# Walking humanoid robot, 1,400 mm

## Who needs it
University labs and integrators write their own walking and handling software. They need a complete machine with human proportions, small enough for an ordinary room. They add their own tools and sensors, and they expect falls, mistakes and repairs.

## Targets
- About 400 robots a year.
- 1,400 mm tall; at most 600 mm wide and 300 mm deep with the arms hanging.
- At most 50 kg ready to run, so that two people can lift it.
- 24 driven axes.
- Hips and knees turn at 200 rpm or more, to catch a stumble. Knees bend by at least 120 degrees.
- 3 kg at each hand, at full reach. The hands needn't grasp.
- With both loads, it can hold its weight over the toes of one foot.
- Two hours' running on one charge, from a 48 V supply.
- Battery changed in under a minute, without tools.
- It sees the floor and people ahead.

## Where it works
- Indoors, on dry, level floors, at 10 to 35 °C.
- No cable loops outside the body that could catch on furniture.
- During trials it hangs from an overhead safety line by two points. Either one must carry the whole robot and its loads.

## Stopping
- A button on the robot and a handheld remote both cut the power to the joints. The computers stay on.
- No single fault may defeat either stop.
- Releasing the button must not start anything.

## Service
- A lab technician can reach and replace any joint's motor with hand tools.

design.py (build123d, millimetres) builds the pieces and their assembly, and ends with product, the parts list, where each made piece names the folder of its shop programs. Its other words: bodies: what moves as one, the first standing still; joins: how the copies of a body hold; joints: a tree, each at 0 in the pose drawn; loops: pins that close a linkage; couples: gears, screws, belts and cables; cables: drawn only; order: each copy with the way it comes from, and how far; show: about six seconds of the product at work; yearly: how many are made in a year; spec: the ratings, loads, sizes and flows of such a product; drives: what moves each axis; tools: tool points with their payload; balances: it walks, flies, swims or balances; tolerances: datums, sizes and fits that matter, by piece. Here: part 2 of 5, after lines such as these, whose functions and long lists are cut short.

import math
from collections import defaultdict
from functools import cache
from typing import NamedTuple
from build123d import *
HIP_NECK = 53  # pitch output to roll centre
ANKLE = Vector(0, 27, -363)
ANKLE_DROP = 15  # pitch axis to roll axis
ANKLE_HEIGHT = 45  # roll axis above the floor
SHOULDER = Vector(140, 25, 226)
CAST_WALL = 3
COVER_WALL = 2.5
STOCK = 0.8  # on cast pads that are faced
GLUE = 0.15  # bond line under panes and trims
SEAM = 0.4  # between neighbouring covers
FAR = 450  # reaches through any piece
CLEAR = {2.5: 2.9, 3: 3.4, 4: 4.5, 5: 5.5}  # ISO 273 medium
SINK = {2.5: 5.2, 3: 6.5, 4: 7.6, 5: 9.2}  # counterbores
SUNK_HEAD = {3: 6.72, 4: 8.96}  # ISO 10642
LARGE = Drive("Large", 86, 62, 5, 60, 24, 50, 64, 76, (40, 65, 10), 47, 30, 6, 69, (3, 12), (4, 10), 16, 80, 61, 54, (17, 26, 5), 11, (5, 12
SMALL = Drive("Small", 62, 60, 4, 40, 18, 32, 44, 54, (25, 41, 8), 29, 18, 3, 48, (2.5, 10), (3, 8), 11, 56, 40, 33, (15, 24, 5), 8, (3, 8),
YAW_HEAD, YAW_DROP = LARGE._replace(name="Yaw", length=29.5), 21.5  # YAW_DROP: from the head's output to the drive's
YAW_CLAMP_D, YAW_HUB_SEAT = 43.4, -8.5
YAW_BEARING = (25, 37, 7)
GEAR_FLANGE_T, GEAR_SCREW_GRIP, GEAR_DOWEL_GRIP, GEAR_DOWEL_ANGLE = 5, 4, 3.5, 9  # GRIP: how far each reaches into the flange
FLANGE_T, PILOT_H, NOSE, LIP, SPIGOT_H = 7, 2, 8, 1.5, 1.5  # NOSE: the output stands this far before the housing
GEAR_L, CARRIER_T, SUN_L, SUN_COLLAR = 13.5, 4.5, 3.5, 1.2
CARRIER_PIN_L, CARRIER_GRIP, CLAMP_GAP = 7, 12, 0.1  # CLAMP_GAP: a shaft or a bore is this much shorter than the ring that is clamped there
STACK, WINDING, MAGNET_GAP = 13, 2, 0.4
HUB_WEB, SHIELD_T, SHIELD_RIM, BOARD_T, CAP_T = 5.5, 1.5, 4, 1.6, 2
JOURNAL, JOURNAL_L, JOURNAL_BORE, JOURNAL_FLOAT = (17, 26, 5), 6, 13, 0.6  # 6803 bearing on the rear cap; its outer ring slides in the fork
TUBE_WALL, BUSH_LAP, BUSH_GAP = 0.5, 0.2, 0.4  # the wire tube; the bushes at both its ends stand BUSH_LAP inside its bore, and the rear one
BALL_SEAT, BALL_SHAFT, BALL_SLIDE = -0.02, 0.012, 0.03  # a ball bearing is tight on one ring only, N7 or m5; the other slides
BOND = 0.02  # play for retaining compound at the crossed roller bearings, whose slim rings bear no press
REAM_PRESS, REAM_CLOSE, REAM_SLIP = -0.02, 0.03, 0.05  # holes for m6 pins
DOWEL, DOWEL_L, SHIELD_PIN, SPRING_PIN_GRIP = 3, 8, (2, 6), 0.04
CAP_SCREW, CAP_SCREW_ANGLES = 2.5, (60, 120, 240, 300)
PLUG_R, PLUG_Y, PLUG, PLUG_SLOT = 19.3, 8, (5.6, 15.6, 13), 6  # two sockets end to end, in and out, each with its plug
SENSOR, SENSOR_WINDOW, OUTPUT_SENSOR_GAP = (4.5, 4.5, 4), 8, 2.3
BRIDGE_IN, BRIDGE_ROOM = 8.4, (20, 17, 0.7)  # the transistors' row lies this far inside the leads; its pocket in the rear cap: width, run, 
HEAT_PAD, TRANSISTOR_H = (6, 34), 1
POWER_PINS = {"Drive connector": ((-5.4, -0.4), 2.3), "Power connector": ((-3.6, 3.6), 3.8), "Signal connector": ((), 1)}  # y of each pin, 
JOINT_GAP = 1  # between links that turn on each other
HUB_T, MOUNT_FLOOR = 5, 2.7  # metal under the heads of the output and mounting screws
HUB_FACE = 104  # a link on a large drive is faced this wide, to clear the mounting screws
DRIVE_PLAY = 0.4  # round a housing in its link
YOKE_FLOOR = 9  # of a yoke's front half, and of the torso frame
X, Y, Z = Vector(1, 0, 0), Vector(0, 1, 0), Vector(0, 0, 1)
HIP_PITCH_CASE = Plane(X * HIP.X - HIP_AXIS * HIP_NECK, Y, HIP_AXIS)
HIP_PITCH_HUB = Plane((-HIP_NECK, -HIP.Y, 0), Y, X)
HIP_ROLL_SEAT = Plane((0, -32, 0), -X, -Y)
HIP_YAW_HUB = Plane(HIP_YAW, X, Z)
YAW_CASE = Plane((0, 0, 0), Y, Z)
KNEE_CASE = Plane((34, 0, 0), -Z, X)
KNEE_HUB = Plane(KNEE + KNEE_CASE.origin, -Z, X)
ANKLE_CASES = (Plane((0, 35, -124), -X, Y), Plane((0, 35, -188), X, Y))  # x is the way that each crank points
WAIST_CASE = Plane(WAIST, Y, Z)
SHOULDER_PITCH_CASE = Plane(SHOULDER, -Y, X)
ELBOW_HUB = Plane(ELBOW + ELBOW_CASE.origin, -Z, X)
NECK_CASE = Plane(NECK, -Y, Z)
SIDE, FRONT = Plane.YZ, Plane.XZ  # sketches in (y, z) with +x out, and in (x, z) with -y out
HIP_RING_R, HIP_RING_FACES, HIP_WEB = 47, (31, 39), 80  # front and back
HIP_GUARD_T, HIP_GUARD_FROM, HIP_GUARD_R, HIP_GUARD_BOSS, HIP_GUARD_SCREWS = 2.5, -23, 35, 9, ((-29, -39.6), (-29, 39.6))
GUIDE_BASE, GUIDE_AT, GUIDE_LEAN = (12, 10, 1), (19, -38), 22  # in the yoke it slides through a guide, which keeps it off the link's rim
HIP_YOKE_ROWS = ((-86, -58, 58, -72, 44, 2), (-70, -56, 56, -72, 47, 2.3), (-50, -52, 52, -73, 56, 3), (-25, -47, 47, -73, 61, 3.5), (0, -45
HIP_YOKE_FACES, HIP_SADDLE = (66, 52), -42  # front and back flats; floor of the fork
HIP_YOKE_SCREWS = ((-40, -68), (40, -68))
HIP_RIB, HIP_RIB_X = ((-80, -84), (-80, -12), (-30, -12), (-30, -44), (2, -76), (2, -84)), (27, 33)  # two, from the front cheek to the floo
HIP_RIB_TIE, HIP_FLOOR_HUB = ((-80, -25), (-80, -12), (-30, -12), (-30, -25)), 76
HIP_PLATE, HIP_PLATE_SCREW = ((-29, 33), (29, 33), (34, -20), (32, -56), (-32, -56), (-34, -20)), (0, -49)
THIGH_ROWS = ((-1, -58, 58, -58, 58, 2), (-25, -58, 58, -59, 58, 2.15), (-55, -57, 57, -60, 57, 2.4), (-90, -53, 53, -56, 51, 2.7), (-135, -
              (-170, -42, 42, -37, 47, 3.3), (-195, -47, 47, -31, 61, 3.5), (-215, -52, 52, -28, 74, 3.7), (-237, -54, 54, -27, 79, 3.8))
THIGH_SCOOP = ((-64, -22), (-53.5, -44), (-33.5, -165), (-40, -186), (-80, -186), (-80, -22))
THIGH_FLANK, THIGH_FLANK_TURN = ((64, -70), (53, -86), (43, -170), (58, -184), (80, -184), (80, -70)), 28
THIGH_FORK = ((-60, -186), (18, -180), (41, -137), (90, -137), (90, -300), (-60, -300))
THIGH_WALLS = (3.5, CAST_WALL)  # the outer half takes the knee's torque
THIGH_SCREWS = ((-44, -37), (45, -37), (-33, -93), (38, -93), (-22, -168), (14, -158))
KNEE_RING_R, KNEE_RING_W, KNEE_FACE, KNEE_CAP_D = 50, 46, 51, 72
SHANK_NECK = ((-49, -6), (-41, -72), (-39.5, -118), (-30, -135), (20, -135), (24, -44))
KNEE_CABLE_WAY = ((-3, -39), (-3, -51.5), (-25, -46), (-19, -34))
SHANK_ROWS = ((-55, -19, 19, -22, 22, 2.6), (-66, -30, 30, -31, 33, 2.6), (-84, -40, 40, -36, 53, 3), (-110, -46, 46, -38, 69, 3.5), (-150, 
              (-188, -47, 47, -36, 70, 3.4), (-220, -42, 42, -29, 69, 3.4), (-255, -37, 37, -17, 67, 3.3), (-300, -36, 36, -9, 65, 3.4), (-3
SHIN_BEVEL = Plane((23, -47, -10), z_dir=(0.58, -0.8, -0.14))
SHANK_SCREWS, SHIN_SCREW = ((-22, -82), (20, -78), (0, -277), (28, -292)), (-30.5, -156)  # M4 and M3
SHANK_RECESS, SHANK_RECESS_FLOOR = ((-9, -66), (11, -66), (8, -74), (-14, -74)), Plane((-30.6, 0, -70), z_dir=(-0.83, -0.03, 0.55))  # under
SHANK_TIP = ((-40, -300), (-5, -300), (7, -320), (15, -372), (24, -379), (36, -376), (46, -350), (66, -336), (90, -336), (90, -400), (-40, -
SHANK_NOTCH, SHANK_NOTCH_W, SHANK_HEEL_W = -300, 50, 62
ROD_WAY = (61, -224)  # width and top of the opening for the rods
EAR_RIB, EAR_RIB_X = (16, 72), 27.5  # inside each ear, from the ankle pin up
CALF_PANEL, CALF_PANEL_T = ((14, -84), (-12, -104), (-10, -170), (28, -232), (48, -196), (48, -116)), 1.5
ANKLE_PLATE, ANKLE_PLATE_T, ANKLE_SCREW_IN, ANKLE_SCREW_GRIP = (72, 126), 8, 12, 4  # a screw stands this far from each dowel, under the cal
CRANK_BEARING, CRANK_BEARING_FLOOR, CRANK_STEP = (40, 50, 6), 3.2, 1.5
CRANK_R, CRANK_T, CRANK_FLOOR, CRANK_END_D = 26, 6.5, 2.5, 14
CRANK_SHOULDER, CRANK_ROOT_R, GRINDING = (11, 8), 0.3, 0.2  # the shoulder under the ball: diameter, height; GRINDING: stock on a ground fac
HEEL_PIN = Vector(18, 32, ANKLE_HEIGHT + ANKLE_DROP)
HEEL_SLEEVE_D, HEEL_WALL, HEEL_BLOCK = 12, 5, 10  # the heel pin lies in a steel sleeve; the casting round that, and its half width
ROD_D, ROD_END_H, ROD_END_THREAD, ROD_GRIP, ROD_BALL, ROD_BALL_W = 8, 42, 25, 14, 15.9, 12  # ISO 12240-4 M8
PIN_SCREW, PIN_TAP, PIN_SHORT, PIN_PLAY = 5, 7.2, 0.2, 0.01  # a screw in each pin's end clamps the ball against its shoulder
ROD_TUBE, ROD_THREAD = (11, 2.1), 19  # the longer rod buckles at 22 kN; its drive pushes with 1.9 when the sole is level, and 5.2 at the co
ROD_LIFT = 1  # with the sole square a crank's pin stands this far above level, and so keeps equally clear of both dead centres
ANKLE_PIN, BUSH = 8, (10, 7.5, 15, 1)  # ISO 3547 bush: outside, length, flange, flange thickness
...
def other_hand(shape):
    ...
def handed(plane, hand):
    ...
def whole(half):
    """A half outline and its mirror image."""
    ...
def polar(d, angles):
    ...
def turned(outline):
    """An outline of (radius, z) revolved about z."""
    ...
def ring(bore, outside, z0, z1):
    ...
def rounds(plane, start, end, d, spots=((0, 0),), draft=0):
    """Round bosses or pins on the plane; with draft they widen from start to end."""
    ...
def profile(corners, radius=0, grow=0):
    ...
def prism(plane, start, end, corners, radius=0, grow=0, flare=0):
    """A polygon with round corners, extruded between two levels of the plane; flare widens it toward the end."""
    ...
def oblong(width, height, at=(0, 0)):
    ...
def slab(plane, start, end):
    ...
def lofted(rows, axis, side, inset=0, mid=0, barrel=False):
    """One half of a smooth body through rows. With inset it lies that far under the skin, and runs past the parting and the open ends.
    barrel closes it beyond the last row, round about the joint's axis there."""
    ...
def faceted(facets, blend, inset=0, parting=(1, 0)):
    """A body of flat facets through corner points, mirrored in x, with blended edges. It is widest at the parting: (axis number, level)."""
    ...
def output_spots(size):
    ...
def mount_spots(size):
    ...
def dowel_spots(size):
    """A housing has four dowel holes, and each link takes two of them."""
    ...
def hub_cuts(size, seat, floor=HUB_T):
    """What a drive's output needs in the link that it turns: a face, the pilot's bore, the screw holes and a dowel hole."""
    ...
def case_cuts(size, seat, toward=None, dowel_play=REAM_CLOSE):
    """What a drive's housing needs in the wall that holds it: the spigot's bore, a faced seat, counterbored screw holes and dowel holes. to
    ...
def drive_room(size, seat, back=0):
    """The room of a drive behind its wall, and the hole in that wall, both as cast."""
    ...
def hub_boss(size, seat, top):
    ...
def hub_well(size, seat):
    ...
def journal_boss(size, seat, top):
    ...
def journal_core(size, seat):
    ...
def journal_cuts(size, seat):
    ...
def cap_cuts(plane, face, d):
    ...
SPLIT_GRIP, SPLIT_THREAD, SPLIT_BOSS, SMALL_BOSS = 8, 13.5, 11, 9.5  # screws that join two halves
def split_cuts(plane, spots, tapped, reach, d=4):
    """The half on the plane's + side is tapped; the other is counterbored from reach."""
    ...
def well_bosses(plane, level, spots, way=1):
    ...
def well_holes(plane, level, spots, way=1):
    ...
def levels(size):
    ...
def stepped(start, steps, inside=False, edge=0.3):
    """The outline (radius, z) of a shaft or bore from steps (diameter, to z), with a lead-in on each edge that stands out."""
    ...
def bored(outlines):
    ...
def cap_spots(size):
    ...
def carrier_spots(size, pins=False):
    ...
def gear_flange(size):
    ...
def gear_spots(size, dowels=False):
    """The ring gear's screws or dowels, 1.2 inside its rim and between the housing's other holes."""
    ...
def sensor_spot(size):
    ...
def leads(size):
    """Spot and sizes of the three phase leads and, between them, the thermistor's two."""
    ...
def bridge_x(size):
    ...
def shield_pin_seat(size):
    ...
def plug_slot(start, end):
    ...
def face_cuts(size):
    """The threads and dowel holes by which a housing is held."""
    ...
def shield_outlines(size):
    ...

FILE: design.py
def shield_cuts(size):
    at = levels(size)
    return (cuts("tap", Plane.XY, at.board, at.shield + 1, CAP_SCREW, cap_spots(size)) + cuts("drill", Plane.XY, at.shield - SHIELD_T, at.shield + 0.2, SENSOR_WINDOW, [sensor_spot(size)])
            + [cut for spot, (_, _, hole) in leads(size) for cut in cuts("sink", Plane.XY, at.board, at.shield + 0.3, hole, [spot])]
            + cuts("ream", shield_pin_seat(size), -2, -SHIELD_PIN[1] - 0.5, SHIELD_PIN[0] + REAM_SLIP)
            + plug_slot(at.board, at.shield - SHIELD_T) * (size is SMALL))  # room for the sockets' pins


def make_end_shield(size):
    return machined(bored(shield_outlines(size)), shield_cuts(size))


def rear_cap_outlines(size):
    at, end = levels(size), -size.length - JOURNAL_L
    return (stepped(at.cap, ((size.d - 4.04, CAP_T - size.length), (size.d - 3, -size.length), (JOURNAL[0] + 2.4, -size.length - JOINT_GAP), (JOURNAL[0] + BALL_SHAFT, end))),
            stepped(at.cap, ((size.d - 17, CAP_T - size.length), (JOURNAL_BORE, end)), inside=True))


def rear_cap_cuts(size):
    back, (width, run, shift) = -size.length, BRIDGE_ROOM
    return (cuts("sink", Plane.XY, back, back + 1, SINK[CAP_SCREW], cap_spots(size)) + cuts("drill", Plane.XY, back + 1, levels(size).cap + 0.3, CLEAR[CAP_SCREW], cap_spots(size))
            + plug_slot(back, levels(size).cap + 0.3) + cuts("slot", Plane.XY, levels(size).cap, back + CAP_T, width, [(bridge_x(size) - shift, -run / 2)], (0, run)))


def make_rear_cap(size):
    return machined(bored(rear_cap_outlines(size)), rear_cap_cuts(size))


YAW_PLATE_TOP, YAW_PLATE_SPOTS = -YAW_DROP - JOINT_GAP, polar(YAW_HEAD.mount_circle, [22.5 + 45 * k for k in range(8)])


def yaw_housing_outlines():
    rear, front = YAW_PLATE_TOP + 0.1, SPIGOT_H - NOSE  # short of the plate, which so clamps the bearing's split ring
    return (stepped(rear, ((YAW_HEAD.d, -NOSE), (YAW_HEAD.spigot - 0.04, front))),
            stepped(rear, ((YAW_HEAD.roller[1] + BOND, levels(YAW_HEAD).roller), (YAW_HEAD.flange + 1, front)), inside=True))


def yaw_housing_cuts():
    return face_cuts(YAW_HEAD) + cuts("tap", Plane.XY, YAW_PLATE_TOP + 0.1, YAW_PLATE_TOP + 9, 4, YAW_PLATE_SPOTS)


def make_yaw_housing():
    return machined(bored(yaw_housing_outlines()), yaw_housing_cuts())


def yaw_plate_outlines():
    rear, bearing = -YAW_HEAD.length, levels(YAW_HEAD).gear
    return (stepped(rear, ((YAW_HEAD.d, YAW_PLATE_TOP), (YAW_HEAD.roller[1] - 0.02, bearing))),
            stepped(rear, ((SMALL.spigot, YAW_PLATE_TOP), (YAW_HEAD.roller[1] - 9, bearing)), inside=True))


def yaw_plate_cuts():
    rear, spots = -YAW_HEAD.length, mount_spots(SMALL)
    return (cuts("sink", Plane.XY, levels(YAW_HEAD).gear, rear + MOUNT_FLOOR, SINK[4], spots) + cuts("drill", Plane.XY, rear + MOUNT_FLOOR, rear - 0.2, CLEAR[4], spots)
            + cuts("ream", Plane.XY, rear, rear + DOWEL_L / 2 + 0.3, DOWEL + REAM_CLOSE, dowel_spots(SMALL)[::2])
            + cuts("sink", Plane.XY, rear, YAW_PLATE_TOP - HUB_T, SINK[4], YAW_PLATE_SPOTS) + cuts("drill", Plane.XY, YAW_PLATE_TOP - HUB_T, YAW_PLATE_TOP + 0.2, CLEAR[4], YAW_PLATE_SPOTS))


def make_yaw_plate():
    return machined(bored(yaw_plate_outlines()), yaw_plate_cuts())


def yaw_hub_outlines():
    bore, at = YAW_HEAD.roller[0], levels(YAW_HEAD)
    return (stepped(at.gear + CLAMP_GAP, ((bore - BOND, at.roller), (YAW_HEAD.shoulder, -FLANGE_T), (YAW_HEAD.flange, 0), (YAW_HEAD.pilot - 0.03, PILOT_H))),
            stepped(at.gear + CLAMP_GAP, ((JOURNAL_BORE, PILOT_H),), inside=True))


def yaw_hub_cuts():
    rear = levels(YAW_HEAD).gear + CLAMP_GAP
    return (cuts("sink", Plane.XY, 0, YAW_HUB_SEAT, SINK[4], output_spots(SMALL)) + cuts("drill", Plane.XY, rear, YAW_HUB_SEAT + 0.2, CLEAR[4], output_spots(SMALL))
            + cuts("tap", Plane.XY, 0, -FLANGE_T - 1.7, YAW_HEAD.screw, output_spots(YAW_HEAD)) + cuts("ream", Plane.XY, 0, -DOWEL_L / 2, DOWEL + REAM_PRESS, polar(YAW_HEAD.output_circle, [0]))
            + cuts("ream", Plane.XY, rear, DOWEL_L / 2 + 1 - YAW_DROP, DOWEL + REAM_SLIP, polar(SMALL.output_circle, [0])))


def make_yaw_clamp():
    """Lies on the drive's output, and clamps the head's bearing against the hub's shoulder."""
    with BuildPart() as disc:
        with BuildSketch():
            Circle(YAW_CLAMP_D / 2)
            Circle(SMALL.pilot / 2 + 0.1, mode=Mode.SUBTRACT)
            with Locations(*output_spots(SMALL)):
                Circle(CLEAR[4] / 2, mode=Mode.SUBTRACT)
            with Locations(*polar(SMALL.output_circle, [0])):
                Circle(CLEAR[DOWEL] / 2, mode=Mode.SUBTRACT)
        extrude(amount=YAW_DROP + levels(YAW_HEAD).gear)
    return disc.part


def make_yaw_hub():
    return machined(bored(yaw_hub_outlines()), yaw_hub_cuts())


def yaw_sleeve_outlines():
    _, outside, width = SMALL.roller
    return stepped(0, ((outside - BOND, width),)), stepped(0, ((YAW_BEARING[1] + BALL_SLIDE, width),), inside=True)


def make_yaw_sleeve():
    """The ring gear clamps it in the hip yaw drive's housing, and the 6805 bearing floats in it."""
    return bored(yaw_sleeve_outlines())


def make_yaw_spacer():
    """Between the 6805's inner ring and the flange's shoulder."""
    return ring(YAW_BEARING[0] + 0.2, SMALL.shoulder, 0, SMALL.roller[2] - YAW_BEARING[2])


def make_wire_tube(size):
    return ring(size.tube - 2 * TUBE_WALL, size.tube, levels(size).cap, PILOT_H)


def pin_holes(plug, x, y, way=1):
    pins, hole = POWER_PINS[plug]
    return rounds(Plane.XY, 0, BOARD_T, hole, [(x, y + way * pin) for pin in pins])


def make_driver_board(size):
    outside, centre, hole = size.d - 5, size.tube + 2, CAP_SCREW + 0.2
    with BuildPart() as board:
        with BuildSketch():
            Circle(outside / 2)
            Circle(centre / 2, mode=Mode.SUBTRACT)
            with Locations(*cap_spots(size)):
                Circle(hole / 2, mode=Mode.SUBTRACT)
            for spot, (lead, _, _) in leads(size):
                with Locations(spot):
                    Circle(lead / 2, mode=Mode.SUBTRACT)
        extrude(amount=BOARD_T)
        add([pin for end in (1, -1) for pin in pin_holes("Drive connector", PLUG_R, end * PLUG_Y, end)], mode=Mode.SUBTRACT)
    return board.part


def make_connector(sizes):
    with BuildPart() as plug:
        Box(*sizes, align=ON_BASE)
        chamfer(plug.edges().filter_by(Axis.Z).group_by(Axis.Y)[0], 1.5)  # the key
    return plug.part


def make_roller_ring(size, outer):
    bore, outside, width = size.roller
    p, c, h = (bore + outside) / 4, width / 2, width / 4
    if outer:
        return turned(((p + 0.25, 0), (outside / 2 - 0.5, 0), (outside / 2, 0.5), (outside / 2, width - 0.5), (outside / 2 - 0.5, width), (p + 0.25, width),
                       (p + 0.25, c + h), (p + 0.25 + h, c), (p + 0.25, c - h)))
    return turned(((bore / 2, 0.5), (bore / 2 + 0.5, 0), (p - 0.25, 0), (p - 0.25, c - h), (p, c - h), (p + h, c), (p, c + h), (p - 0.25, c + h), (p - 0.25, width),
                   (bore / 2 + 0.5, width), (bore / 2, width - 0.5)))


def make_ball_ring(sizes, outer):
    bore, outside, width = sizes
    parting = bore + (outside - bore) // 3
    a, b = (parting, outside) if outer else (bore, parting - 0.1)
    return bored((stepped(0, ((b, width),)), stepped(0, ((a, width),), inside=True)))


def make_ring_gear(size):
    top, inner, rim, collar = levels(size).gear, size.gear / 2 - 2, gear_flange(size) / 2, size.roller[1] / 2 - 1.8
    under = top - GEAR_FLANGE_T
    with BuildPart() as gear:  # its flange centres it in the housing and is the presser ring of the output bearing
        add(turned(((collar, top), (rim - 0.3, top), (rim, top - 0.3), (rim, under), (size.gear / 2, under), (size.gear / 2, top - GEAR_L), (inner, top - GEAR_L),
                    (inner, top - 4.2), (collar, top - 4.2))))
        add(rounds(Plane.XY, top, under, size.gear_screw[0], gear_spots(size)), mode=Mode.SUBTRACT)
        add(rounds(Plane.XY, top, under, size.gear_dowel[0] + BOND, gear_spots(size, dowels=True)), mode=Mode.SUBTRACT)
    return gear.part


def make_planet_carrier(size):
    top, planet = levels(size).gear, (size.gear - 4 - size.sun) / 2
    land, rim, under = size.shoulder / 2 - 0.3, size.roller[1] / 2 - 2.5, top - CARRIER_T
    with BuildPart() as carrier:
        add(turned(((0, top), (land, top), (land, top - 0.5), (rim, top - 0.5), (rim, under), (0, under))))
        add(ring(size.tube + 1, 2 * rim, top - GEAR_L + SUN_L + 0.2, top - 9))
        for start, end in ((under, top - 9), (top - GEAR_L + SUN_L + 0.2, top - GEAR_L)):  # three planets in each stage
            add(rounds(Plane.XY, start, end, planet - 0.3, polar(size.sun + planet, (0, 120, 240))))
        add([Pos(u, v, top - 1) * make_pin(size.screw, CARRIER_PIN_L + 1) for u, v in carrier_spots(size, pins=True)])
        add(rounds(Plane.XY, top, top - GEAR_L, size.tube + 1) + rounds(Plane.XY, top, under, size.screw - 1, carrier_spots(size)), mode=Mode.SUBTRACT)
    return carrier.part


def make_sun_gear(size):
    at = levels(size)
    with BuildPart() as sun:
        add(ring(size.tube + 0.5, size.sun, at.motor - HUB_WEB, at.gear - GEAR_L + SUN_L))
        add(ring(size.sun - 1, size.sun + 2, at.motor - SUN_COLLAR, at.motor))  # it is pressed into the rotor hub up to this collar
    return sun.part


def make_stator(size):
    top = levels(size).stack
    with BuildPart() as stator:
        add(ring(size.air_gap, size.stator, top - STACK, top))
        add(ring(size.air_gap + 2, size.stator - 3.5, top - STACK - WINDING, top + WINDING))
        for spot, (hole, sleeved, _) in leads(size):
            add(rounds(Plane.XY, top - STACK, levels(size).board + 0.5, sleeved, [spot]) + rounds(Plane.XY, top - STACK, levels(size).cap - 0.8, hole - 0.2, [spot]))
    return stator.part


def make_magnet_rotor(size):
    return ring(size.rotor_bore, size.air_gap - 2 * MAGNET_GAP, levels(size).stack - STACK, levels(size).stack)


def make_rotor_encoder_ring(size):
    end = levels(size).balls - 2 * size.ball[2]
    return ring(size.rotor_bore - 7, size.rotor_bore - 1, end - 1, end)


def make_output_encoder_ring(size):
    return ring(size.tube + 0.05, size.tube + 5, levels(size).board + 0.6, levels(size).board + 2.1)


def make_heat_pad():
    """As it lies, squeezed between the transistors and the rear cap."""
    return boxed((*HEAT_PAD, levels(SMALL).cap + SMALL.length - CAP_T - TRANSISTOR_H), 1)


# ================================================================ pelvis
def recess(half, floor, lean, grow=0):
    """A drafted pocket in a front face; its floor leans back at the top."""
    mid = (half[0][1] + half[-1][1]) / 2
    plane = Plane((0, -floor, mid), X, (-Y).rotate(Axis.X, -lean))
    return prism(plane, -grow, 20, whole([(x, z - mid) for x, z in half]), 3 + grow, grow, flare=8)


def pelvis_form(inset):
    with BuildPart() as form:
        add(faceted(PELVIS_FACETS, 10, inset))
        for _, seat in PELVIS_SEATS:
            add(rounds(seat, -NOSE - STOCK if inset else -JOINT_GAP, -52, 2 * (PELVIS_BOSS_R - inset)))
        add([recess(*sizes, inset) for sizes in PELVIS_RECESSES], mode=Mode.SUBTRACT)
        for x, z in PELVIS_SCREWS[:2]:
            notch = oblong(*PELVIS_NOTCH, (x + math.copysign(PELVIS_NOTCH[0] - PELVIS_NOTCH[1], x) / 2, z))
            add(prism(FRONT, inset - PELVIS_NOTCH_Y, -FAR, notch, 4 + inset, inset), mode=Mode.SUBTRACT)
    return form.part


@cache
def pelvis_shell():
    with BuildPart() as room:
        add(pelvis_form(CAST_WALL + 0.5))
        add(slab(WAIST_CASE, -NOSE - STOCK, 20), mode=Mode.SUBTRACT)
        add(rounds(FRONT, -FAR, FAR, SPLIT_BOSS, PELVIS_SCREWS), mode=Mode.SUBTRACT)
        add([boss for plane, spots in PELVIS_UNITS.values() for boss in rounds(plane, 0, -FAR, 8, spots)], mode=Mode.SUBTRACT)
    with BuildPart() as shell:
        add(pelvis_form(0))
        add(room.part, mode=Mode.SUBTRACT)
        for size, seat in PELVIS_SEATS:
            add(drive_room(size, seat)[1], mode=Mode.SUBTRACT)
    return shell.part


PELVIS_SEATS = ((LARGE, HIP_PITCH_CASE), (LARGE, handed(HIP_PITCH_CASE, -1)), (LARGE, WAIST_CASE))


def pelvis_casting(side):
    """side 1 is the front half."""
    with BuildPart() as half:
        add(pelvis_shell())
        add(slab(FRONT, 0, side * FAR), mode=Mode.INTERSECT)
    return half.part


def pelvis_cuts(side):
    return split_cuts(FRONT, PELVIS_SCREWS, side > 0, 62) + [cut for plane, spots in PELVIS_UNITS.values() for cut in cuts("tap", plane, 0, -7.5, 3, spots)] * (side < 0)


def pelvis_seat_cuts(side):
    return [cut for size, seat in PELVIS_SEATS for cut in case_cuts(size, seat, -Y * side)]


def make_pelvis_board():
    with BuildPart() as board:
        with BuildSketch():
            Rectangle(*PELVIS_BOARD)
            with Locations(*PELVIS_BOARD_SCREWS):
                Circle(1.6, mode=Mode.SUBTRACT)
        extrude(amount=BOARD_T)
        add([hole for plug in PELVIS_PLUGS.values() for hole in pin_holes(*plug)], mode=Mode.SUBTRACT)
    return board.part


def make_pelvis_front():
    return machined(pelvis_casting(1), pelvis_cuts(1) + pelvis_seat_cuts(1))


def make_pelvis_back():
    return machined(pelvis_casting(-1), pelvis_cuts(-1) + pelvis_seat_cuts(-1))


# ================================================================ hip
HIP_GUARD_SEAT = Plane((0, HIP_RING_FACES[1] - HIP_GUARD_T, 0), X, Y)
GUIDE_SEAT = Plane((GUIDE_AT[0], HIP_YOKE_FACES[1] - CAST_WALL, GUIDE_AT[1]), X.rotate(Axis.Y, GUIDE_LEAN), -Y)


def access_cuts(size, seat, start, end):
    """Holes in a ring's far wall, for the driver of the six output screws."""
    return cuts("sink", seat, start, end, size.screw + 2, output_spots(size))


def hip_link_casting():
    with BuildPart() as link:
        with BuildSketch(FRONT.offset(HIP_RING_FACES[0])):
            Circle(HIP_RING_R)
            add(profile(oblong(HIP_NECK + STOCK, HIP_WEB, (-(HIP_NECK + STOCK) / 2, 0)), 9))
        extrude(amount=-sum(HIP_RING_FACES))
        chamfer(link.edges().group_by(Axis.Y)[0] + link.edges().group_by(Axis.Y)[-1], 1)
        add(rounds(FRONT, HIP_RING_FACES[0] - 2, -HIP_RING_FACES[1], HIP_GUARD_BOSS, HIP_GUARD_SCREWS))
        add(prism(FRONT, HIP_GUARD_T - HIP_RING_FACES[1], -FAR, oblong(HIP_NECK, FAR, (HIP_GUARD_FROM - HIP_NECK / 2, 0))), mode=Mode.SUBTRACT)
        add(drive_room(LARGE, HIP_ROLL_SEAT, back=10), mode=Mode.SUBTRACT)
        add(prism(HIP_ROLL_SEAT, -NOSE, -FAR, oblong(40, HIP_WEB - 10, (HIP_NECK - HUB_T - 20, 0)), 4), mode=Mode.SUBTRACT)  # room for the screws' heads and the cable
    return link.part


def hip_link_cuts():
    return (cuts("mill", HIP_PITCH_HUB, -STOCK - 0.2, 0, HUB_FACE) + hub_cuts(LARGE, HIP_PITCH_HUB)[1:] + case_cuts(LARGE, HIP_ROLL_SEAT, dowel_play=REAM_SLIP)
            + access_cuts(LARGE, HIP_PITCH_HUB, HIP_NECK + HIP_RING_R, HIP_NECK + 28) + cuts("tap", HIP_GUARD_SEAT, 0, -7, 3, HIP_GUARD_SCREWS))


def make_hip_link():
    return machined(hip_link_casting(), hip_link_cuts())


def make_hip_cable_guard():
    reach = HIP_NECK + HIP_GUARD_FROM - 2 * SEAM
    with BuildPart() as guard:
        with BuildSketch():
            with Locations((HIP_GUARD_FROM - SEAM, 0)):
                RectangleRounded(2 * reach, HIP_WEB, 9)
                Rectangle(2 * reach, FAR, align=(Align.MIN, Align.CENTER), mode=Mode.SUBTRACT)
            with Locations(*HIP_GUARD_SCREWS):
                Circle(HIP_GUARD_BOSS / 2)
        extrude(amount=HIP_GUARD_T)
        add(turned(((0, 0), (HIP_GUARD_R + 0.8, 0), (HIP_GUARD_R, 0.8), (HIP_GUARD_R, HIP_GUARD_T - 0.8), (HIP_GUARD_R + 0.8, HIP_GUARD_T), (0, HIP_GUARD_T))), mode=Mode.SUBTRACT)
        with Locations(*[(u, v, HIP_GUARD_T) for u, v in HIP_GUARD_SCREWS]):
            CounterSinkHole(CLEAR[3] / 2, SUNK_HEAD[3] / 2, counter_sink_angle=90)
    return guard.part


def yoke_casting(size, below, rows, side, face, pad, fork, roll, yaw, screws, lugs, floor_hub, ribs=()):
    """Half of a fork that hangs on a roll drive and stands on a yaw drive (below). side 1 is the front half, with both hubs."""
    level = face + roll.origin.Y if side > 0 else roll.origin.Y - face
    with BuildPart() as room:
        add(lofted(rows, "y", -side, CAST_WALL + 0.5, yaw.origin.Y, True))
        add([slab(FRONT, side * (face - CAST_WALL), side * FAR), slab(yaw, YOKE_FLOOR if side > 0 else HUB_T, -20), *ribs], mode=Mode.SUBTRACT)
        add(rounds(FRONT, -FAR, FAR, SPLIT_BOSS, screws) + rounds(FRONT, side * (face - 10), side * FAR, 8, lugs), mode=Mode.SUBTRACT)
    with BuildPart() as yoke:
        add(lofted(rows, "y", -side, 0, yaw.origin.Y, True))
        add(slab(FRONT, side * (face - 0.5), side * FAR) & slab(Plane.XY, -58, FAR), mode=Mode.SUBTRACT)
        add(pad)
        add(room.part, mode=Mode.SUBTRACT)
        add(fork, mode=Mode.SUBTRACT)
        if side > 0:
            add(hub_boss(size, roll, level - 1) + hub_boss(below, yaw, 1) + rounds(yaw, 0, YOKE_FLOOR, floor_hub) + [rib & slab(FRONT, -yaw.origin.Y, -FAR) for rib in ribs if rib.bounding_box().max.Y > yaw.origin.Y])
            add(hub_well(size, roll), mode=Mode.SUBTRACT)
        else:
            add(journal_boss(size, roll, level + 1))
            add(journal_core(size, roll) + rounds(yaw, -1, YOKE_FLOOR + 0.5, floor_hub + 0.8), mode=Mode.SUBTRACT)
    return yoke.part


def yoke_cuts(size, below, side, roll, yaw, screws, reach):
    halves = split_cuts(FRONT.offset(-yaw.origin.Y), screws, side > 0, reach, size.screw)
    return halves + (hub_cuts(size, roll) + hub_cuts(below, yaw, YOKE_FLOOR) if side > 0 else journal_cuts(size, roll))


def hip_yoke_casting(side):
    face, (front, back) = HIP_YOKE_FACES[side < 0], HIP_RING_FACES
    pad = prism(FRONT, face - 16, face, HIP_PLATE, 17) if side > 0 else rounds(FRONT, 9 - face, -face - CAP_RECESS, ELBOW_CAP_D + 3)
    fork = [prism(FRONT, -back - JOINT_GAP, front + JOINT_GAP, oblong(200, 200, (0, HIP_SADDLE + 100)))]
    ribs = [prism(SIDE, hand * HIP_RIB_X[0], hand * HIP_RIB_X[1], HIP_RIB) for hand in (1, -1)] + [prism(SIDE, -HIP_RIB_X[1], HIP_RIB_X[1], HIP_RIB_TIE)]
    return yoke_casting(LARGE, YAW_HEAD, HIP_YOKE_ROWS, side, face, pad, fork, HIP_ROLL_SEAT, HIP_YAW_HUB, HIP_YOKE_SCREWS, [HIP_PLATE_SCREW] * (side > 0), HIP_FLOOR_HUB, ribs * (side > 0))


def hip_yoke_cuts(side):
    front, back = HIP_YOKE_FACES
    cover = cuts("tap", FRONT, front, front - 7, 3, [HIP_PLATE_SCREW]) if side > 0 else cap_cuts(FRONT, -back, ELBOW_CAP_D)
    return yoke_cuts(LARGE, YAW_HEAD, side, HIP_ROLL_SEAT, HIP_YAW_HUB, HIP_YOKE_SCREWS, 58) + cover


def make_hip_yoke_front():
    return machined(hip_yoke_casting(1), hip_yoke_cuts(1))


def make_hip_yoke_back():
    return machined(hip_yoke_casting(-1), hip_yoke_cuts(-1))


def make_hip_plate():
    face = HIP_YOKE_FACES[0]
    with BuildPart() as plate:
        add(prism(FRONT, face, face + COVER_WALL, HIP_PLATE, 17))
        chamfer(plate.edges().group_by(Axis.Y)[0], 1.5)
        add(FRONT * ring(LARGE.flange - 2.6, LARGE.flange + 0.3, face - 2.5, face))  # stands in the hub's well, so that one screw holds the plate
        add(rounds(FRONT, face, face + COVER_WALL, CLEAR[3], [HIP_PLATE_SCREW]), mode=Mode.SUBTRACT)
    return plate.part


def make_round_cap(d, screw_circle=0):
    with BuildPart() as cap:
        Cylinder(d / 2, COVER_WALL, align=ON_BASE)
        chamfer(cap.edges().sort_by(Axis.Z)[-1], 1.4)
        if d >= ELBOW_CAP_D:
            split(bisect_by=Plane.YZ.offset(d / 2 - CAP_GATE_FLAT), keep=Keep.BOTTOM)
        if screw_circle:
            with PolarLocations(screw_circle / 2, 4, 45):
                Hole(CLEAR[3] / 2)
    return cap.part


# ================================================================ thigh and upper arm: a yaw drive above, a fork below
def limb_casting(size, above, rows, wall, side, scoops, face, cap, fork, hub, screws, boss):
    """side 1 is the outer half, bolted to the lower drive's output; the inner half carries that drive's journal."""
    level = face - hub.origin.X if side > 0 else -face - hub.origin.X
    centre = [(hub.origin.Y, hub.origin.Z)]
    with BuildPart() as room:
        add(lofted(rows, "x", side, wall, 0, True))
        add([*scoops(wall), slab(SIDE, side * (face - wall), side * FAR), slab(YAW_CASE, -NOSE - STOCK, 20)], mode=Mode.SUBTRACT)
        add(rounds(SIDE, -FAR, FAR, boss, screws), mode=Mode.SUBTRACT)
    with BuildPart() as limb:
        add(lofted(rows, "x", side, 0, 0, True))
        add([*scoops(0), slab(SIDE, side * (face - 0.5), side * FAR)], mode=Mode.SUBTRACT)
        add(rounds(SIDE, side * (face + CAP_RECESS), side * (face - 9), cap + 3, centre, 25))
        add(room.part, mode=Mode.SUBTRACT)
        add(fork, mode=Mode.SUBTRACT)
        add(drive_room(above, YAW_CASE), mode=Mode.SUBTRACT)
        add(hub_boss(size, hub, level - 1) if side > 0 else journal_boss(size, hub, level + 1))
        add(hub_well(size, hub) if side > 0 else journal_core(size, hub), mode=Mode.SUBTRACT)
    return limb.part


def limb_cuts(size, side, face, cap, hub, screws, d):
    return (split_cuts(SIDE, screws, side > 0, face, d) + (hub_cuts(size, hub) if side > 0 else journal_cuts(size, hub))
            + cap_cuts(Plane((0, hub.origin.Y, hub.origin.Z), Y, X), side * face, cap))


def fork_gap(width, outline):
    with BuildPart() as gap:
        add(prism(SIDE, -width / 2 - JOINT_GAP, width / 2 + JOINT_GAP, outline, 6))
        fillet(gap.edges().group_by(Axis.X)[0] + gap.edges().group_by(Axis.X)[-1], 4)
    return gap.part


def thigh_casting(side):
    flank = handed(FRONT.rotated((0, 0, THIGH_FLANK_TURN)), side)
    flank = flank if side > 0 else Plane(flank.origin, flank.x_dir, -flank.z_dir)

    def scoops(grow):
        return [prism(SIDE, -80, 80, THIGH_SCOOP, 0, grow), prism(flank, -80, 80, THIGH_FLANK, 0, grow)]

    return limb_casting(LARGE, YAW_HEAD, THIGH_ROWS, THIGH_WALLS[side < 0], side, scoops, KNEE_FACE, KNEE_CAP_D, fork_gap(KNEE_RING_W, THIGH_FORK), KNEE_HUB, THIGH_SCREWS, SPLIT_BOSS)


def thigh_cuts(side):
    return limb_cuts(LARGE, side, KNEE_FACE, KNEE_CAP_D, KNEE_HUB, THIGH_SCREWS, 4)


def thigh_seat_cuts(side):
    return case_cuts(YAW_HEAD, YAW_CASE, X * side)


@cache
def make_left_thigh(side):
    return machined(thigh_casting(side), thigh_cuts(side) + thigh_seat_cuts(side))


def make_right_thigh(side):
    return other_hand(make_left_thigh(side))


def upper_arm_casting(side):
    return limb_casting(SMALL, SMALL, UPPER_ARM_ROWS, CAST_WALL, side, lambda grow: [], ELBOW_FACE, ELBOW_CAP_D, fork_gap(ELBOW_RING_W, UPPER_ARM_FORK), ELBOW_HUB, UPPER_ARM_SCREWS, SMALL_BOSS)


def upper_arm_cuts(side):
    return limb_cuts(SMALL, side, ELBOW_FACE, ELBOW_CAP_D, ELBOW_HUB, UPPER_ARM_SCREWS, 3)


def upper_arm_seat_cuts(side):
    return case_cuts(SMALL, YAW_CASE, X * side)


@cache
def make_left_upper_arm(side):
    return machined(upper_arm_casting(side), upper_arm_cuts(side) + upper_arm_seat_cuts(side))


def make_right_upper_arm(side):
    return other_hand(make_left_upper_arm(side))


# ================================================================ shank and ankle
ANKLE_PLATE_SPOTS = tuple((seat.origin.Y - NOSE + ANKLE_PLATE_T / 2, seat.origin.Z) for seat in ANKLE_CASES)
ANKLE_PLATE_SCREWS = tuple((y, z + way * ANKLE_SCREW_IN) for (y, z), way in zip(ANKLE_PLATE_SPOTS, (-1, 1)))

ANKLE_SPOT, ANKLE_GAP, ANKLE_EAR = ((ANKLE.Y, ANKLE.Z),), CROSS[0] / 2 + BUSH[3] + 0.1, 38


def shank_recess(grow):
    return prism(SIDE, -20, -60, SHANK_RECESS, 2 + grow, grow) & slab(SHANK_RECESS_FLOOR, -grow, 30)


def shank_casting(side):
    """side 1 is the outer half, with the wall that holds the knee drive."""
    half = KNEE_RING_W / 2
    with BuildPart() as head:
        with BuildSketch(SIDE):
            Circle(KNEE_RING_R)
            add(profile(SHANK_NECK))
        extrude(amount=side * half)
        chamfer(head.edges().group_by(Axis.X)[-(side > 0)], 2)
        add(slab(handed(SHIN_BEVEL, side), 0, 30), mode=Mode.SUBTRACT)
    with BuildPart() as room:
        add(lofted(SHANK_ROWS, "x", side, CAST_WALL))
        add(slab(Plane.XY, -62, 0), mode=Mode.SUBTRACT)
        add(prism(SIDE, -side, side * (half - 4), ((-43, -20), (-36.5, -72), (-34, -112), (17, -112), (19, -20)), 3)
            - slab(handed(SHIN_BEVEL, side), -CAST_WALL, 30))  # a full wall stays behind the shin's bevel
        add(rounds(SIDE, -FAR, FAR, LARGE.d + 8), mode=Mode.SUBTRACT)
        add(rounds(SIDE, -FAR, FAR, SPLIT_BOSS, SHANK_SCREWS) + rounds(SIDE, -FAR, FAR, SMALL_BOSS, [SHIN_SCREW]), mode=Mode.SUBTRACT)
        for (y, dowel), (_, screw) in zip(ANKLE_PLATE_SPOTS, ANKLE_PLATE_SCREWS):
            add(prism(SIDE, side * (ANKLE_PLATE[0] / 2 - STOCK), side * FAR, oblong(14, 13 + ANKLE_SCREW_IN, (y, (dowel + screw) / 2)), 6), mode=Mode.SUBTRACT)
        add(rounds(SIDE, side * (ANKLE_GAP - STOCK), side * FAR, 19, ANKLE_SPOT), mode=Mode.SUBTRACT)
        add(prism(SIDE, side * EAR_RIB_X, side * FAR, oblong(*EAR_RIB, (ANKLE.Y, ANKLE.Z + EAR_RIB[1] / 2)), 4), mode=Mode.SUBTRACT)
        if side < 0:
            add(shank_recess(CAST_WALL), mode=Mode.SUBTRACT)
    with BuildPart() as shank:
        add(lofted(SHANK_ROWS, "x", side))
        add(head.part)
        if side > 0:
            add(rounds(KNEE_CASE, -JOINT_GAP, half - KNEE_CASE.origin.X - 0.5, LARGE.d + 1.5, draft=15))
        add(room.part, mode=Mode.SUBTRACT)
        add(drive_room(LARGE, KNEE_CASE), mode=Mode.SUBTRACT)
        add(prism(SIDE, -60, 60, SHANK_TIP, 5), mode=Mode.SUBTRACT)
        add(prism(FRONT, 40, 12 - ANKLE.Y, oblong(SHANK_NOTCH_W, 200, (0, SHANK_NOTCH - 99)), 7), mode=Mode.SUBTRACT)
        add(prism(FRONT, -12 - ANKLE.Y, -100, oblong(SHANK_HEEL_W, 200, (0, SHANK_NOTCH - 100)), 12), mode=Mode.SUBTRACT)  # for the heel
        add(prism(FRONT, -20 - ANKLE.Y, -100, oblong(ROD_WAY[0], 200, (0, ROD_WAY[1] - 100)), 5), mode=Mode.SUBTRACT)
        if side < 0:
            add(prism(SIDE, 1, -half - 1, KNEE_CABLE_WAY, 2), mode=Mode.SUBTRACT)  # cable way past the knee drive
            add(shank_recess(0), mode=Mode.SUBTRACT)
    return shank.part


def shank_cuts(side):
    edge = side * ANKLE_PLATE[0] / 2
    head, (dowel, length) = edge + side * ANKLE_SCREW_GRIP, LARGE.dowel
    plate = ([cut for spot, screw in zip(ANKLE_PLATE_SPOTS, ANKLE_PLATE_SCREWS) for cut in cuts("slot", SIDE, edge - side * (STOCK + 0.2), edge, 16, [spot], (0, screw[1] - spot[1]))]
             + cuts("ream", SIDE, edge, edge + side * (length / 2 + 0.3), dowel + REAM_CLOSE, ANKLE_PLATE_SPOTS)
             + cuts("sink", SIDE, head + side * 9, head, SINK[5], ANKLE_PLATE_SCREWS) + cuts("drill", SIDE, edge, head + side * 0.3, CLEAR[5], ANKLE_PLATE_SCREWS))
    ear = cuts("sink", SIDE, side * (ANKLE_GAP - STOCK - 0.2), side * ANKLE_GAP, 20, ANKLE_SPOT)
    return split_cuts(SIDE, SHANK_SCREWS, side > 0, 42) + split_cuts(SIDE, [SHIN_SCREW], side > 0, 42, 3) + plate + ear + case_cuts(LARGE, KNEE_CASE) * (side > 0)


def shank_pin_cuts(side):
    """The ankle pin is pressed in the outer half and slides in the inner. Both holes are reamed with the halves bolted together, the second set on the axis of the first."""
    return cuts("ream", SIDE, side * ANKLE_EAR, side * (ANKLE_GAP - 1), ANKLE_SHAFT_PRESS if side > 0 else ANKLE_PIN, ANKLE_SPOT)


@cache
def make_left_shank(side):
    return machined(shank_casting(side), shank_cuts(side) + shank_pin_cuts(side))


def make_right_shank(side):
    return other_hand(make_left_shank(side))


def make_calf_panel(side):
    with BuildPart() as panel:
        add(lofted(SHANK_ROWS, "x", side, -GLUE - CALF_PANEL_T))
        add(prism(SIDE, side * 10, side * 60, CALF_PANEL, 12, 1, flare=-1.5), mode=Mode.INTERSECT)
        add(lofted(SHANK_ROWS, "x", side, -GLUE), mode=Mode.SUBTRACT)
    return panel.part


ANKLE_PLATE_PLANE = Plane((ANKLE_CASES[0].origin + ANKLE_CASES[1].origin) / 2 - Y * NOSE, X, Y)


def ankle_plate_blank():
    with BuildPart() as plate:
        with BuildSketch():
            RectangleRounded(ANKLE_PLATE[0] + 1, ANKLE_PLATE[1], 24.5)  # both edges are then milled to its width
        extrude(amount=ANKLE_PLATE_T)
    return plate.part


def ankle_plate_cuts():
    features, floor, spots, mouth, (dowel, length) = [], CRANK_BEARING_FLOOR, mount_spots(SMALL), SUNK_HEAD[4] + 0.4, LARGE.dowel
    for seat in ANKLE_CASES:
        face = Plane(ANKLE_PLATE_PLANE.to_local_coords(seat.origin - Y * NOSE), X, Z)
        features += cuts("bore", face, ANKLE_PLATE_T, -0.5, SMALL.spigot) + cuts("bore", face, ANKLE_PLATE_T, floor, CRANK_BEARING[1] + BALL_SLIDE)
        features += cuts("sink", face, ANKLE_PLATE_T, floor, 10.5, spots) + cuts("drill", face, floor, -0.2, CLEAR[4], spots) + cuts("cone", face, floor, floor - mouth / 2, mouth, spots)
    dowels, taps = ([(ANKLE_PLATE_PLANE.origin.Z - z, ANKLE_PLATE_T / 2) for _, z in holes] for holes in (ANKLE_PLATE_SPOTS, ANKLE_PLATE_SCREWS))
    for side in (1, -1):
        edge = side * ANKLE_PLATE[0] / 2
        features += cuts("slot", SIDE, edge + side * 0.6, edge, 12, [(-ANKLE_PLATE[1] / 2, ANKLE_PLATE_T / 2)], (ANKLE_PLATE[1], 0))
        features += cuts("ream", SIDE, edge, edge - side * length / 2, dowel + REAM_PRESS, dowels) + cuts("tap", SIDE, edge, edge - side * 9.5, 5, taps)
    return features


def make_ankle_plate():
    return machined(ankle_plate_blank(), ankle_plate_cuts())


CRANK_BALL = Vector(CRANK_R, 0, CRANK_SHOULDER[1] + ROD_BALL_W / 2)
CRANK_TOP = CRANK_SHOULDER[1] + ROD_BALL_W - PIN_SHORT


def crank_blank(stock=0):
    hub, end = SMALL.flange / 2 + 1.5, CRANK_END_D / 2
    (u, v), = polar(2, [math.degrees(math.acos((hub - end) / CRANK_R))])
    with BuildPart() as crank:
        with BuildSketch(Plane.XY.offset(-stock)):
            with BuildLine():
                ThreePointArc((hub * u, hub * v), (-hub, 0), (hub * u, -hub * v))
                ThreePointArc((CRANK_R + end * u, -end * v), (CRANK_R + end, 0), (CRANK_R + end * u, end * v))
                for side in (1, -1):
                    Line((hub * u, side * hub * v), (CRANK_R + end * u, side * end * v))
            make_face()
        extrude(amount=CRANK_TOP + stock)
    return crank.part


def crank_cuts(stock=0):
    """stock: what the mill leaves on the faces that are ground."""
    top, pin, (shoulder, seat) = Plane.XY.offset(CRANK_T), [(CRANK_R, 0)], CRANK_SHOULDER
    through = -CRANK_T - stock - 0.3
    return (cuts("step", Plane.XY, -stock, CRANK_STEP, SMALL.flange - 0.4) + cuts("step", Plane.XY, CRANK_TOP, CRANK_T, shoulder, pin, (CRANK_R + SMALL.flange / 2, 0))
            + cuts("step", Plane.XY, CRANK_TOP, seat + stock, ROD_D - PIN_PLAY + 2 * stock, pin) + cuts("tap", Plane.XY, CRANK_TOP, CRANK_TOP - PIN_TAP, PIN_SCREW, pin)
            + cuts("bore", top, 0, through, SMALL.pilot - stock) + cuts("sink", top, 0, CRANK_FLOOR - CRANK_T, SINK[4], output_spots(SMALL))
            + cuts("drill", top, CRANK_FLOOR - CRANK_T, through, CLEAR[4], output_spots(SMALL)) + cuts("ream", top, 0, through, DOWEL + REAM_SLIP - stock / 2, polar(SMALL.output_circle, [180])))


def make_crank():
    with BuildPart() as crank:
        add(machined(crank_blank(), crank_cuts()))
        fillet(crank.edges().filter_by_position(Axis.Z, CRANK_SHOULDER[1] - 0.1, CRANK_SHOULDER[1] + 0.1).sort_by(SortBy.RADIUS)[0], CRANK_ROOT_R)
    return crank.part


def rod_span(k):
    """From ball to ball."""
    seat = ANKLE_CASES[k]
    return ROD_LIFT + round((seat.from_local_coords(CRANK_BALL) - ANKLE - Vector(HEEL_PIN.X * seat.x_dir.X, HEEL_PIN.Y, 0)).length)


def rod_length(k):
    return rod_span(k) - 2 * (ROD_END_H - ROD_GRIP)


def make_push_rod(k):
    with BuildPart() as rod:
        Cylinder(ROD_TUBE[0] / 2, rod_length(k), align=ON_BASE)
        chamfer(rod.edges().filter_by(GeomType.CIRCLE), 0.5)
        Hole(ROD_TUBE[0] / 2 - ROD_TUBE[1])
        add(rounds(Plane.XY, 0, ROD_THREAD, ROD_D) + rounds(Plane.XY, rod_length(k), rod_length(k) - ROD_THREAD, ROD_D), mode=Mode.SUBTRACT)
    return rod.part


def cross_casting():
    long, wide, arm = CROSS
    with BuildPart() as cross:
        add(prism(SIDE, -long / 2 - STOCK, long / 2 + STOCK, whole(((arm / 2, -arm / 2), (arm / 2, arm / 4), (arm / 4, arm / 2)))))
        add(prism(FRONT, -wide / 2 - STOCK, wide / 2 + STOCK, whole(((arm / 2, 2 - arm / 2), (arm / 2, -ANKLE_DROP - arm / 4), (arm / 4, -ANKLE_DROP - arm / 2)))))
    return cross.part


def cross_cuts():
    features = []
    for plane, half, spot in ((SIDE, CROSS[0] / 2, (0, 0)), (FRONT, CROSS[1] / 2, (0, -ANKLE_DROP))):
        for side in (1, -1):
            features += cuts("mill", plane, side * (half + STOCK + 0.2), side * half, 26, [spot])
        features += cuts("ream", plane, half, -half - 1.5, BUSH[0], [spot])
    return features


def make_ankle_cross():
    return machined(cross_casting(), cross_cuts())


# ================================================================ foot
FOOT_TOP, FOOT_GAP, HEEL_EYE = SOLE_T + FOOT_PLATE_T, CROSS[1] / 2 + BUSH[3] + 0.1, HEEL_SLEEVE_D / 2 + HEEL_WALL
SHOE_SPOTS = [spot for spots in SHOE_SCREWS.values() for spot in spots]
ON_SOLE = (2, SOLE_T)


def make_sole():
    with BuildPart() as sole:
        extrude(profile(whole(SOLE), SOLE_R), amount=SOLE_T)
        add(rounds(Plane.XY, 0, SOLE_T, SINK[3], SHOE_SPOTS), mode=Mode.SUBTRACT)  # the covers' screws come out through the sole
    return sole.part


def foot_plate_casting():
    lug, back, top = FOOT_GAP - STOCK, HEEL_PIN.Y + HEEL_EYE, HEEL_PIN.Z + HEEL_EYE
    with BuildPart() as plate:
        add(prism(Plane.XY, SOLE_T, WELT - WELT_GAP, whole(SOLE), SOLE_R))
        add(prism(Plane.XY, SOLE_T, FOOT_TOP, whole(((13, -150), (30, -131), (34, -118), (11, -118), (11, -106), (29, -83), (35, -60), (33, -4), (37, 42), (24, 68))), 2))
        add(prism(FRONT, lug, FOOT_GAP + FOOT_LUG_T, whole(((8, ANKLE_HEIGHT + 8), (15, SOLE_T + 1))), 4))
        add(prism(SIDE, -HEEL_BLOCK - STOCK, HEEL_BLOCK + STOCK,
                  ((lug, SOLE_T + 1), (back, SOLE_T + 1), (back, HEEL_PIN.Z + HEEL_WALL), (HEEL_PIN.Y + HEEL_WALL, top), (HEEL_PIN.Y - HEEL_WALL, top), (lug, ANKLE_HEIGHT + 8)), 3))
        add([prism(SIDE, -SPINE_W / 2, SPINE_W / 2, SPINE), prism(Plane.XY, SOLE_T, TOE_NOTCH[1][1] - SEAM, whole(TOE_BUMPER), 2)])
    return plate.part


def foot_plate_cuts():
    features = cuts("sink", Plane.XY, SOLE_T, SOLE_T + 3, SINK[3], SHOE_SPOTS) + cuts("drill", Plane.XY, SOLE_T + 3, FOOT_TOP + 0.3, CLEAR[3], SHOE_SPOTS)
    for side in (1, -1):
        features += cuts("slot", Plane.XY, ANKLE_HEIGHT + 12, ANKLE_HEIGHT - 12, 12, [(-18, side * (FOOT_GAP - 6))], (36, 0))
        features += cuts("sink", SIDE, side * (HEEL_BLOCK + STOCK + 0.2), side * HEEL_BLOCK, 25, [(HEEL_PIN.Y, HEEL_PIN.Z)])
    return (features + cuts("ream", SIDE, HEEL_BLOCK, -HEEL_BLOCK - 1.5, HEEL_SLEEVE_D + 1.5 * REAM_PRESS, [(HEEL_PIN.Y, HEEL_PIN.Z)])
            + cuts("ream", FRONT, -HEEL_PIN.Y - HEEL_EYE, FOOT_GAP + FOOT_LUG_T + 1, ANKLE_SHAFT_PRESS, [(0, ANKLE_HEIGHT)]))


def make_foot_plate():
    return machined(foot_plate_casting(), foot_plate_cuts())


def shoe_cover(bodies, blend, opening, spots):
    with BuildPart() as room:
        add([faceted(facets, blend, COVER_WALL, ON_SOLE) for facets in bodies])
        add(rounds(Plane.XY, FOOT_TOP, 90, 5.8, spots, 0.5), mode=Mode.SUBTRACT)  # bosses for screws from below
    with BuildPart() as cover:
        add([faceted(facets, blend, 0, ON_SOLE) for facets in bodies])
        add(room.part, mode=Mode.SUBTRACT)
        add([slab(Plane.XY, WELT, -FAR), *opening], mode=Mode.SUBTRACT)
        add(rounds(Plane.XY, FOOT_TOP, FOOT_TOP + 13, 2.35, spots, -0.5), mode=Mode.SUBTRACT)
    return cover.part


def make_toe_cap():
    return shoe_cover([TOE_FACETS], 6, [prism(Plane.XY, 0, 60, whole(TOE_OPENING), 4, flare=1), prism(FRONT, 145, 170, whole(TOE_NOTCH))], SHOE_SCREWS["toe"])


def make_instep():
    arch = prism(FRONT, 96, 130, whole(((13, 0), (11, 26))))  # over the foot plate's spine
    return shoe_cover([INSTEP_FACETS, TONGUE_FACETS], 5, [prism(SIDE, -60, 60, INSTEP_OPENING), arch], SHOE_SCREWS["instep"])


def make_heel_cap():
    return shoe_cover([HEEL_FACETS], 6, [prism(SIDE, -60, 60, HEEL_OPENING)], SHOE_SCREWS["heel"])


# ================================================================ torso
TORSO_SEATS = (SHOULDER_PITCH_CASE, handed(SHOULDER_PITCH_CASE, -1), NECK_CASE)
TORSO_PARTING = (1, SHOULDER.Y)
DECK_PLANE = Plane((0, FRAME_Y[0], 0), X, -Y)
RESISTOR_PLANE = Plane((RESISTOR_AT[0], FRAME_Y[1] - CAST_WALL, RESISTOR_AT[1]), X, -Y)
THERMOSTAT_PLANE = Plane((RESISTOR_AT[0], FRAME_Y[1] + RESISTOR_PAD[2], RESISTOR_AT[1]), X, Y)
FAN_PLANE = Plane((0, FRAME_Y[1], FAN_Z), X, Y)
SOCKET_PLANE = Plane((BATTERY_SOCKET_AT[0], BATTERY_AT.Y - SOCKET_BOSS_H, BATTERY_SOCKET_AT[1]), X, Y)
TRUNK_CLIP_PLANE = Plane(TRUNK_CLIP_AT, X, -Y)
SCREEN_PLANE = Plane(SCREEN_AT, X, -Y)


def post_spots(post):
    return (-post.X, post.Z), (post.X, post.Z)


def collar_lug(x, y):
    with BuildPart() as lug:
        add(prism(Plane.XY, COLLAR_SEAT, COLLAR_SEAT - 6, oblong(10, 7, (x - math.copysign(1.8, x), y)), 1.5))
        chamfer(lug.edges().group_by(Axis.Z)[-1], COLLAR_LUG_CHAMFER)
    return lug.part


def frame_casting():
    front, back = FRAME_Y
    bay = oblong(BATTERY[0] + 2 * BAY_PLAY, BATTERY[1] + 2 * BAY_PLAY, (0, BATTERY_AT.Z))
    with BuildPart() as frame:
        add(prism(FRONT, -front, -back, whole(FRAME), 10))
        add(prism(FRONT, 1 - front, CAST_WALL - back, whole(FRAME), 6, -FRAME_WALL) & slab(Plane.XY, YOKE_FLOOR, FAR), mode=Mode.SUBTRACT)
        add([*hub_boss(LARGE, Plane.XY, YOKE_FLOOR), prism(Plane.XY, -STOCK, YOKE_FLOOR, oblong(LARGE.flange + 7.4, back, (0, back / 2)))])
        add([prism(SIDE, hand * FRAME_RIB_X[0], hand * FRAME_RIB_X[1], FRAME_RIB) for hand in (1, -1)])
        add([prism(THERMOSTAT_PLANE, 0, -RESISTOR_PAD[2] - 1, oblong(*RESISTOR_PAD[:2]), 6), *rounds(FAN_PLANE, -1, -FAN_BOSS_H, 8.6, FAN_SCREWS)])
        add(rounds(SOCKET_PLANE, 0, SOCKET_BOSS_H - 1, 9, SOCKET_SCREWS) + rounds(TRUNK_CLIP_PLANE, 0, TRUNK_CLIP_AT.Y + 1 - BATTERY_AT.Y, 8))
        add(prism(FRONT, CAST_WALL - BATTERY_AT.Y, -BATTERY_AT.Y - BAY_DEPTH, bay, 8, CAST_WALL))
        for seat in TORSO_SEATS:  # a wall and half a barrel for each drive
            add(rounds(seat, -JOINT_GAP, -NOSE - STOCK, 2 * CRADLE_R))
            add(rounds(seat, -NOSE, -50 if seat is NECK_CASE else -39, 2 * CRADLE_R - 2 * (seat is NECK_CASE))[0] & slab(FRONT, -SHOULDER.Y, -FAR))
        add(rounds(FRONT, -front, 1 - back, 9, DECK_SCREWS) + rounds(Plane.XY, FRAME[-1][1] - 1, EYE_Z + STOCK, EYE_BOSS, EYE_SPOTS))
        add([prism(FRONT, -front, 1 - back, oblong(6, 9, (x + math.copysign(3, x), z))) for x, z in DECK_SCREWS[2:]])  # webs from the upper bosses to the wall
        add([collar_lug(*spot) for spot in COLLAR_SCREWS])
        add(rounds(FRONT, 1 - back, -BATTERY_LOCK.Y, LOCK_POST, [(0, BATTERY_LOCK.Z)]))
        for name in ("chest", "back", "loin"):
            for post in COVER_POSTS[name]:
                add(rounds(FRONT, 1 - back, -post.Y, 9, post_spots(post)))
        add(prism(FRONT, -BATTERY_AT.Y, -FAR, bay, 5), mode=Mode.SUBTRACT)
        for seat in TORSO_SEATS:
            add(drive_room(SMALL, seat, back=13)[0], mode=Mode.SUBTRACT)
            add(prism(seat, -NOSE - STOCK, -SMALL.length - 14, oblong(60, SMALL.d + 2 * DRIVE_PLAY + 0.4, (30, 0))), mode=Mode.SUBTRACT)  # the drive's way in
        add(prism(FRONT, 0, -FAR, oblong(*BATTERY_SOCKET[:2], BATTERY_SOCKET_AT), 1, SOCKET_FLOAT + 0.2), mode=Mode.SUBTRACT)
        add([prism(FRONT, -20, -FAR, oblong(*sizes, at), 6) for sizes, at in FRAME_WINDOWS] + rounds(FAN_PLANE, 1, -CAST_WALL - 1, FAN_BORE), mode=Mode.SUBTRACT)
    return frame.part


def frame_cuts():
    features = cuts("mill", Plane.XY, -STOCK - 0.2, 0, HUB_FACE) + hub_cuts(LARGE, Plane.XY, YOKE_FLOOR)[1:]
    features += [cut for seat in TORSO_SEATS for cut in case_cuts(SMALL, seat)] + cuts("tap", DECK_PLANE, 0, -8, 3, DECK_SCREWS)
    for name in ("chest", "back", "loin"):
        for post in COVER_POSTS[name]:
            features += cuts("tap", FRONT, -post.Y, -post.Y + math.copysign(8, post.Y), 3, post_spots(post))
    features += cuts("tap", Plane.XY, COLLAR_SEAT, COLLAR_SEAT - 7.2, 3, COLLAR_SCREWS) + cuts("tap", RESISTOR_PLANE, 0, -CAST_WALL - RESISTOR_PAD[2] - 1.5, 4, RESISTOR_SCREWS)
    features += cuts("tap", THERMOSTAT_PLANE, 0, -6.2, 3, THERMOSTAT_SCREWS) + cuts("tap", FAN_PLANE, 0, -FAN_BOSS_H - 1.5, 4, FAN_SCREWS)
    features += cuts("tap", SOCKET_PLANE, 0, SOCKET_BOSS_H + 1.5, SOCKET_SCREW[2], SOCKET_SCREWS) + cuts("tap", TRUNK_CLIP_PLANE, 0, -8, 3)
    return features + cuts("tap", FRONT, -BATTERY_LOCK.Y, 11 - BATTERY_LOCK.Y, 5, [(0, BATTERY_LOCK.Z)]) + cuts("mill", Plane.XY, EYE_Z + STOCK + 0.2, EYE_Z, EYE_BOSS + 2, EYE_SPOTS) + cuts("tap", Plane.XY, EYE_Z, EYE_Z - 18, 10, EYE_SPOTS)


def make_torso_frame():
    return machined(frame_casting(), frame_cuts())


def deck_holes():
    """Spots of the deck's M3 clearance holes."""
    return (*DECK_SCREWS, *post_spots(COVER_POSTS["belly"][0]), *((x, level + z) for level in COMPUTER_Z for x, z in COMPUTER_SCREWS))


def make_deck():
    with BuildPart() as deck:
        with BuildSketch():
            with Locations((0, DECK_Z)):
                RectangleRounded(*DECK, 8)
            with Locations(*deck_holes()):
                Circle(CLEAR[3] / 2, mode=Mode.SUBTRACT)
            with Locations(*[(x, POWER_BOARD_Z + z) for x, z in POWER_BOARD_SCREWS]):
                Circle(STANDOFF_D / 2, mode=Mode.SUBTRACT)
            with Locations(*DECK_WAYS):
                RectangleRounded(*DECK_WAY, mode=Mode.SUBTRACT)  # cable ways
        extrude(amount=DECK_T)
    return deck.part


def make_power_board():
    with BuildPart() as board:
        with BuildSketch():
            Rectangle(*POWER_BOARD)
            with Locations(*POWER_BOARD_SCREWS):
                Circle(1.6, mode=Mode.SUBTRACT)
        extrude(amount=BOARD_T)
        add([hole for plug, x, z in BOARD_PLUGS.values() for hole in pin_holes(plug, -x, z)], mode=Mode.SUBTRACT)
    return board.part


def rib_form(inset):
    return faceted(RIB_FACETS, TORSO_BLEND, inset, TORSO_PARTING)


@cache
def chest_form(inset):
    with BuildPart() as form:
        add(faceted(CHEST_FACETS, TORSO_BLEND, inset, TORSO_PARTING))
        add(rib_form(inset))
        add(rounds(SCREEN_PLANE, -inset, 20, BEZEL_D + 0.6 + inset, draft=30), mode=Mode.SUBTRACT)
        for hand in (1, -1):
            add(prism(FRONT, 13 - inset, 70, [(hand * x, z) for x, z in CLAVICLE], 2.5 + inset, inset, flare=2), mode=Mode.SUBTRACT)
    return form.part


def gate_relief(side, y, z):
    """In the rim at y of a front cover (side 1) or a rear one, opposite its neighbour's gate."""
    length, depth = GATE_RELIEF
    return prism(FRONT, side * (SEAM / 2 + depth) - y, -y, oblong(FAR, length, (-side * FAR / 2, z)), flare=depth)


def torso_cover(form, name, side, keep, windows, hems=()):
    """One of the four covers: side 1 in front of the parting, -1 behind it."""
    wells = [(FRONT, -post.Y, post_spots(post), side) for post in COVER_POSTS[name]]
    with BuildPart() as room:
        add(form(COVER_WALL))
        add([boss for well in wells for boss in well_bosses(*well)], mode=Mode.SUBTRACT)
    with BuildPart() as cover:
        add(form(0))
        add(slab(FRONT, side * SEAM / 2 - SHOULDER.Y, side * FAR), mode=Mode.INTERSECT)
        add(room.part, mode=Mode.SUBTRACT)
        if hems:
            add(hems)
        add(keep, mode=Mode.INTERSECT)
        add(windows + [hole for well in wells for hole in well_holes(*well)], mode=Mode.SUBTRACT)
        add(gate_relief(side, SHOULDER.Y, BELLY_GATE_Z if form is belly_form else CHEST_GATE_Z), mode=Mode.SUBTRACT)
    return cover.part


def belly_form(inset):
    return rib_form(BELLY_STEP + inset)


def belly_zone(grow):
    return prism(FRONT, -SHOULDER.Y - 1, 100, whole(BELLY_LINE), 4, grow - 2, flare=2.4)
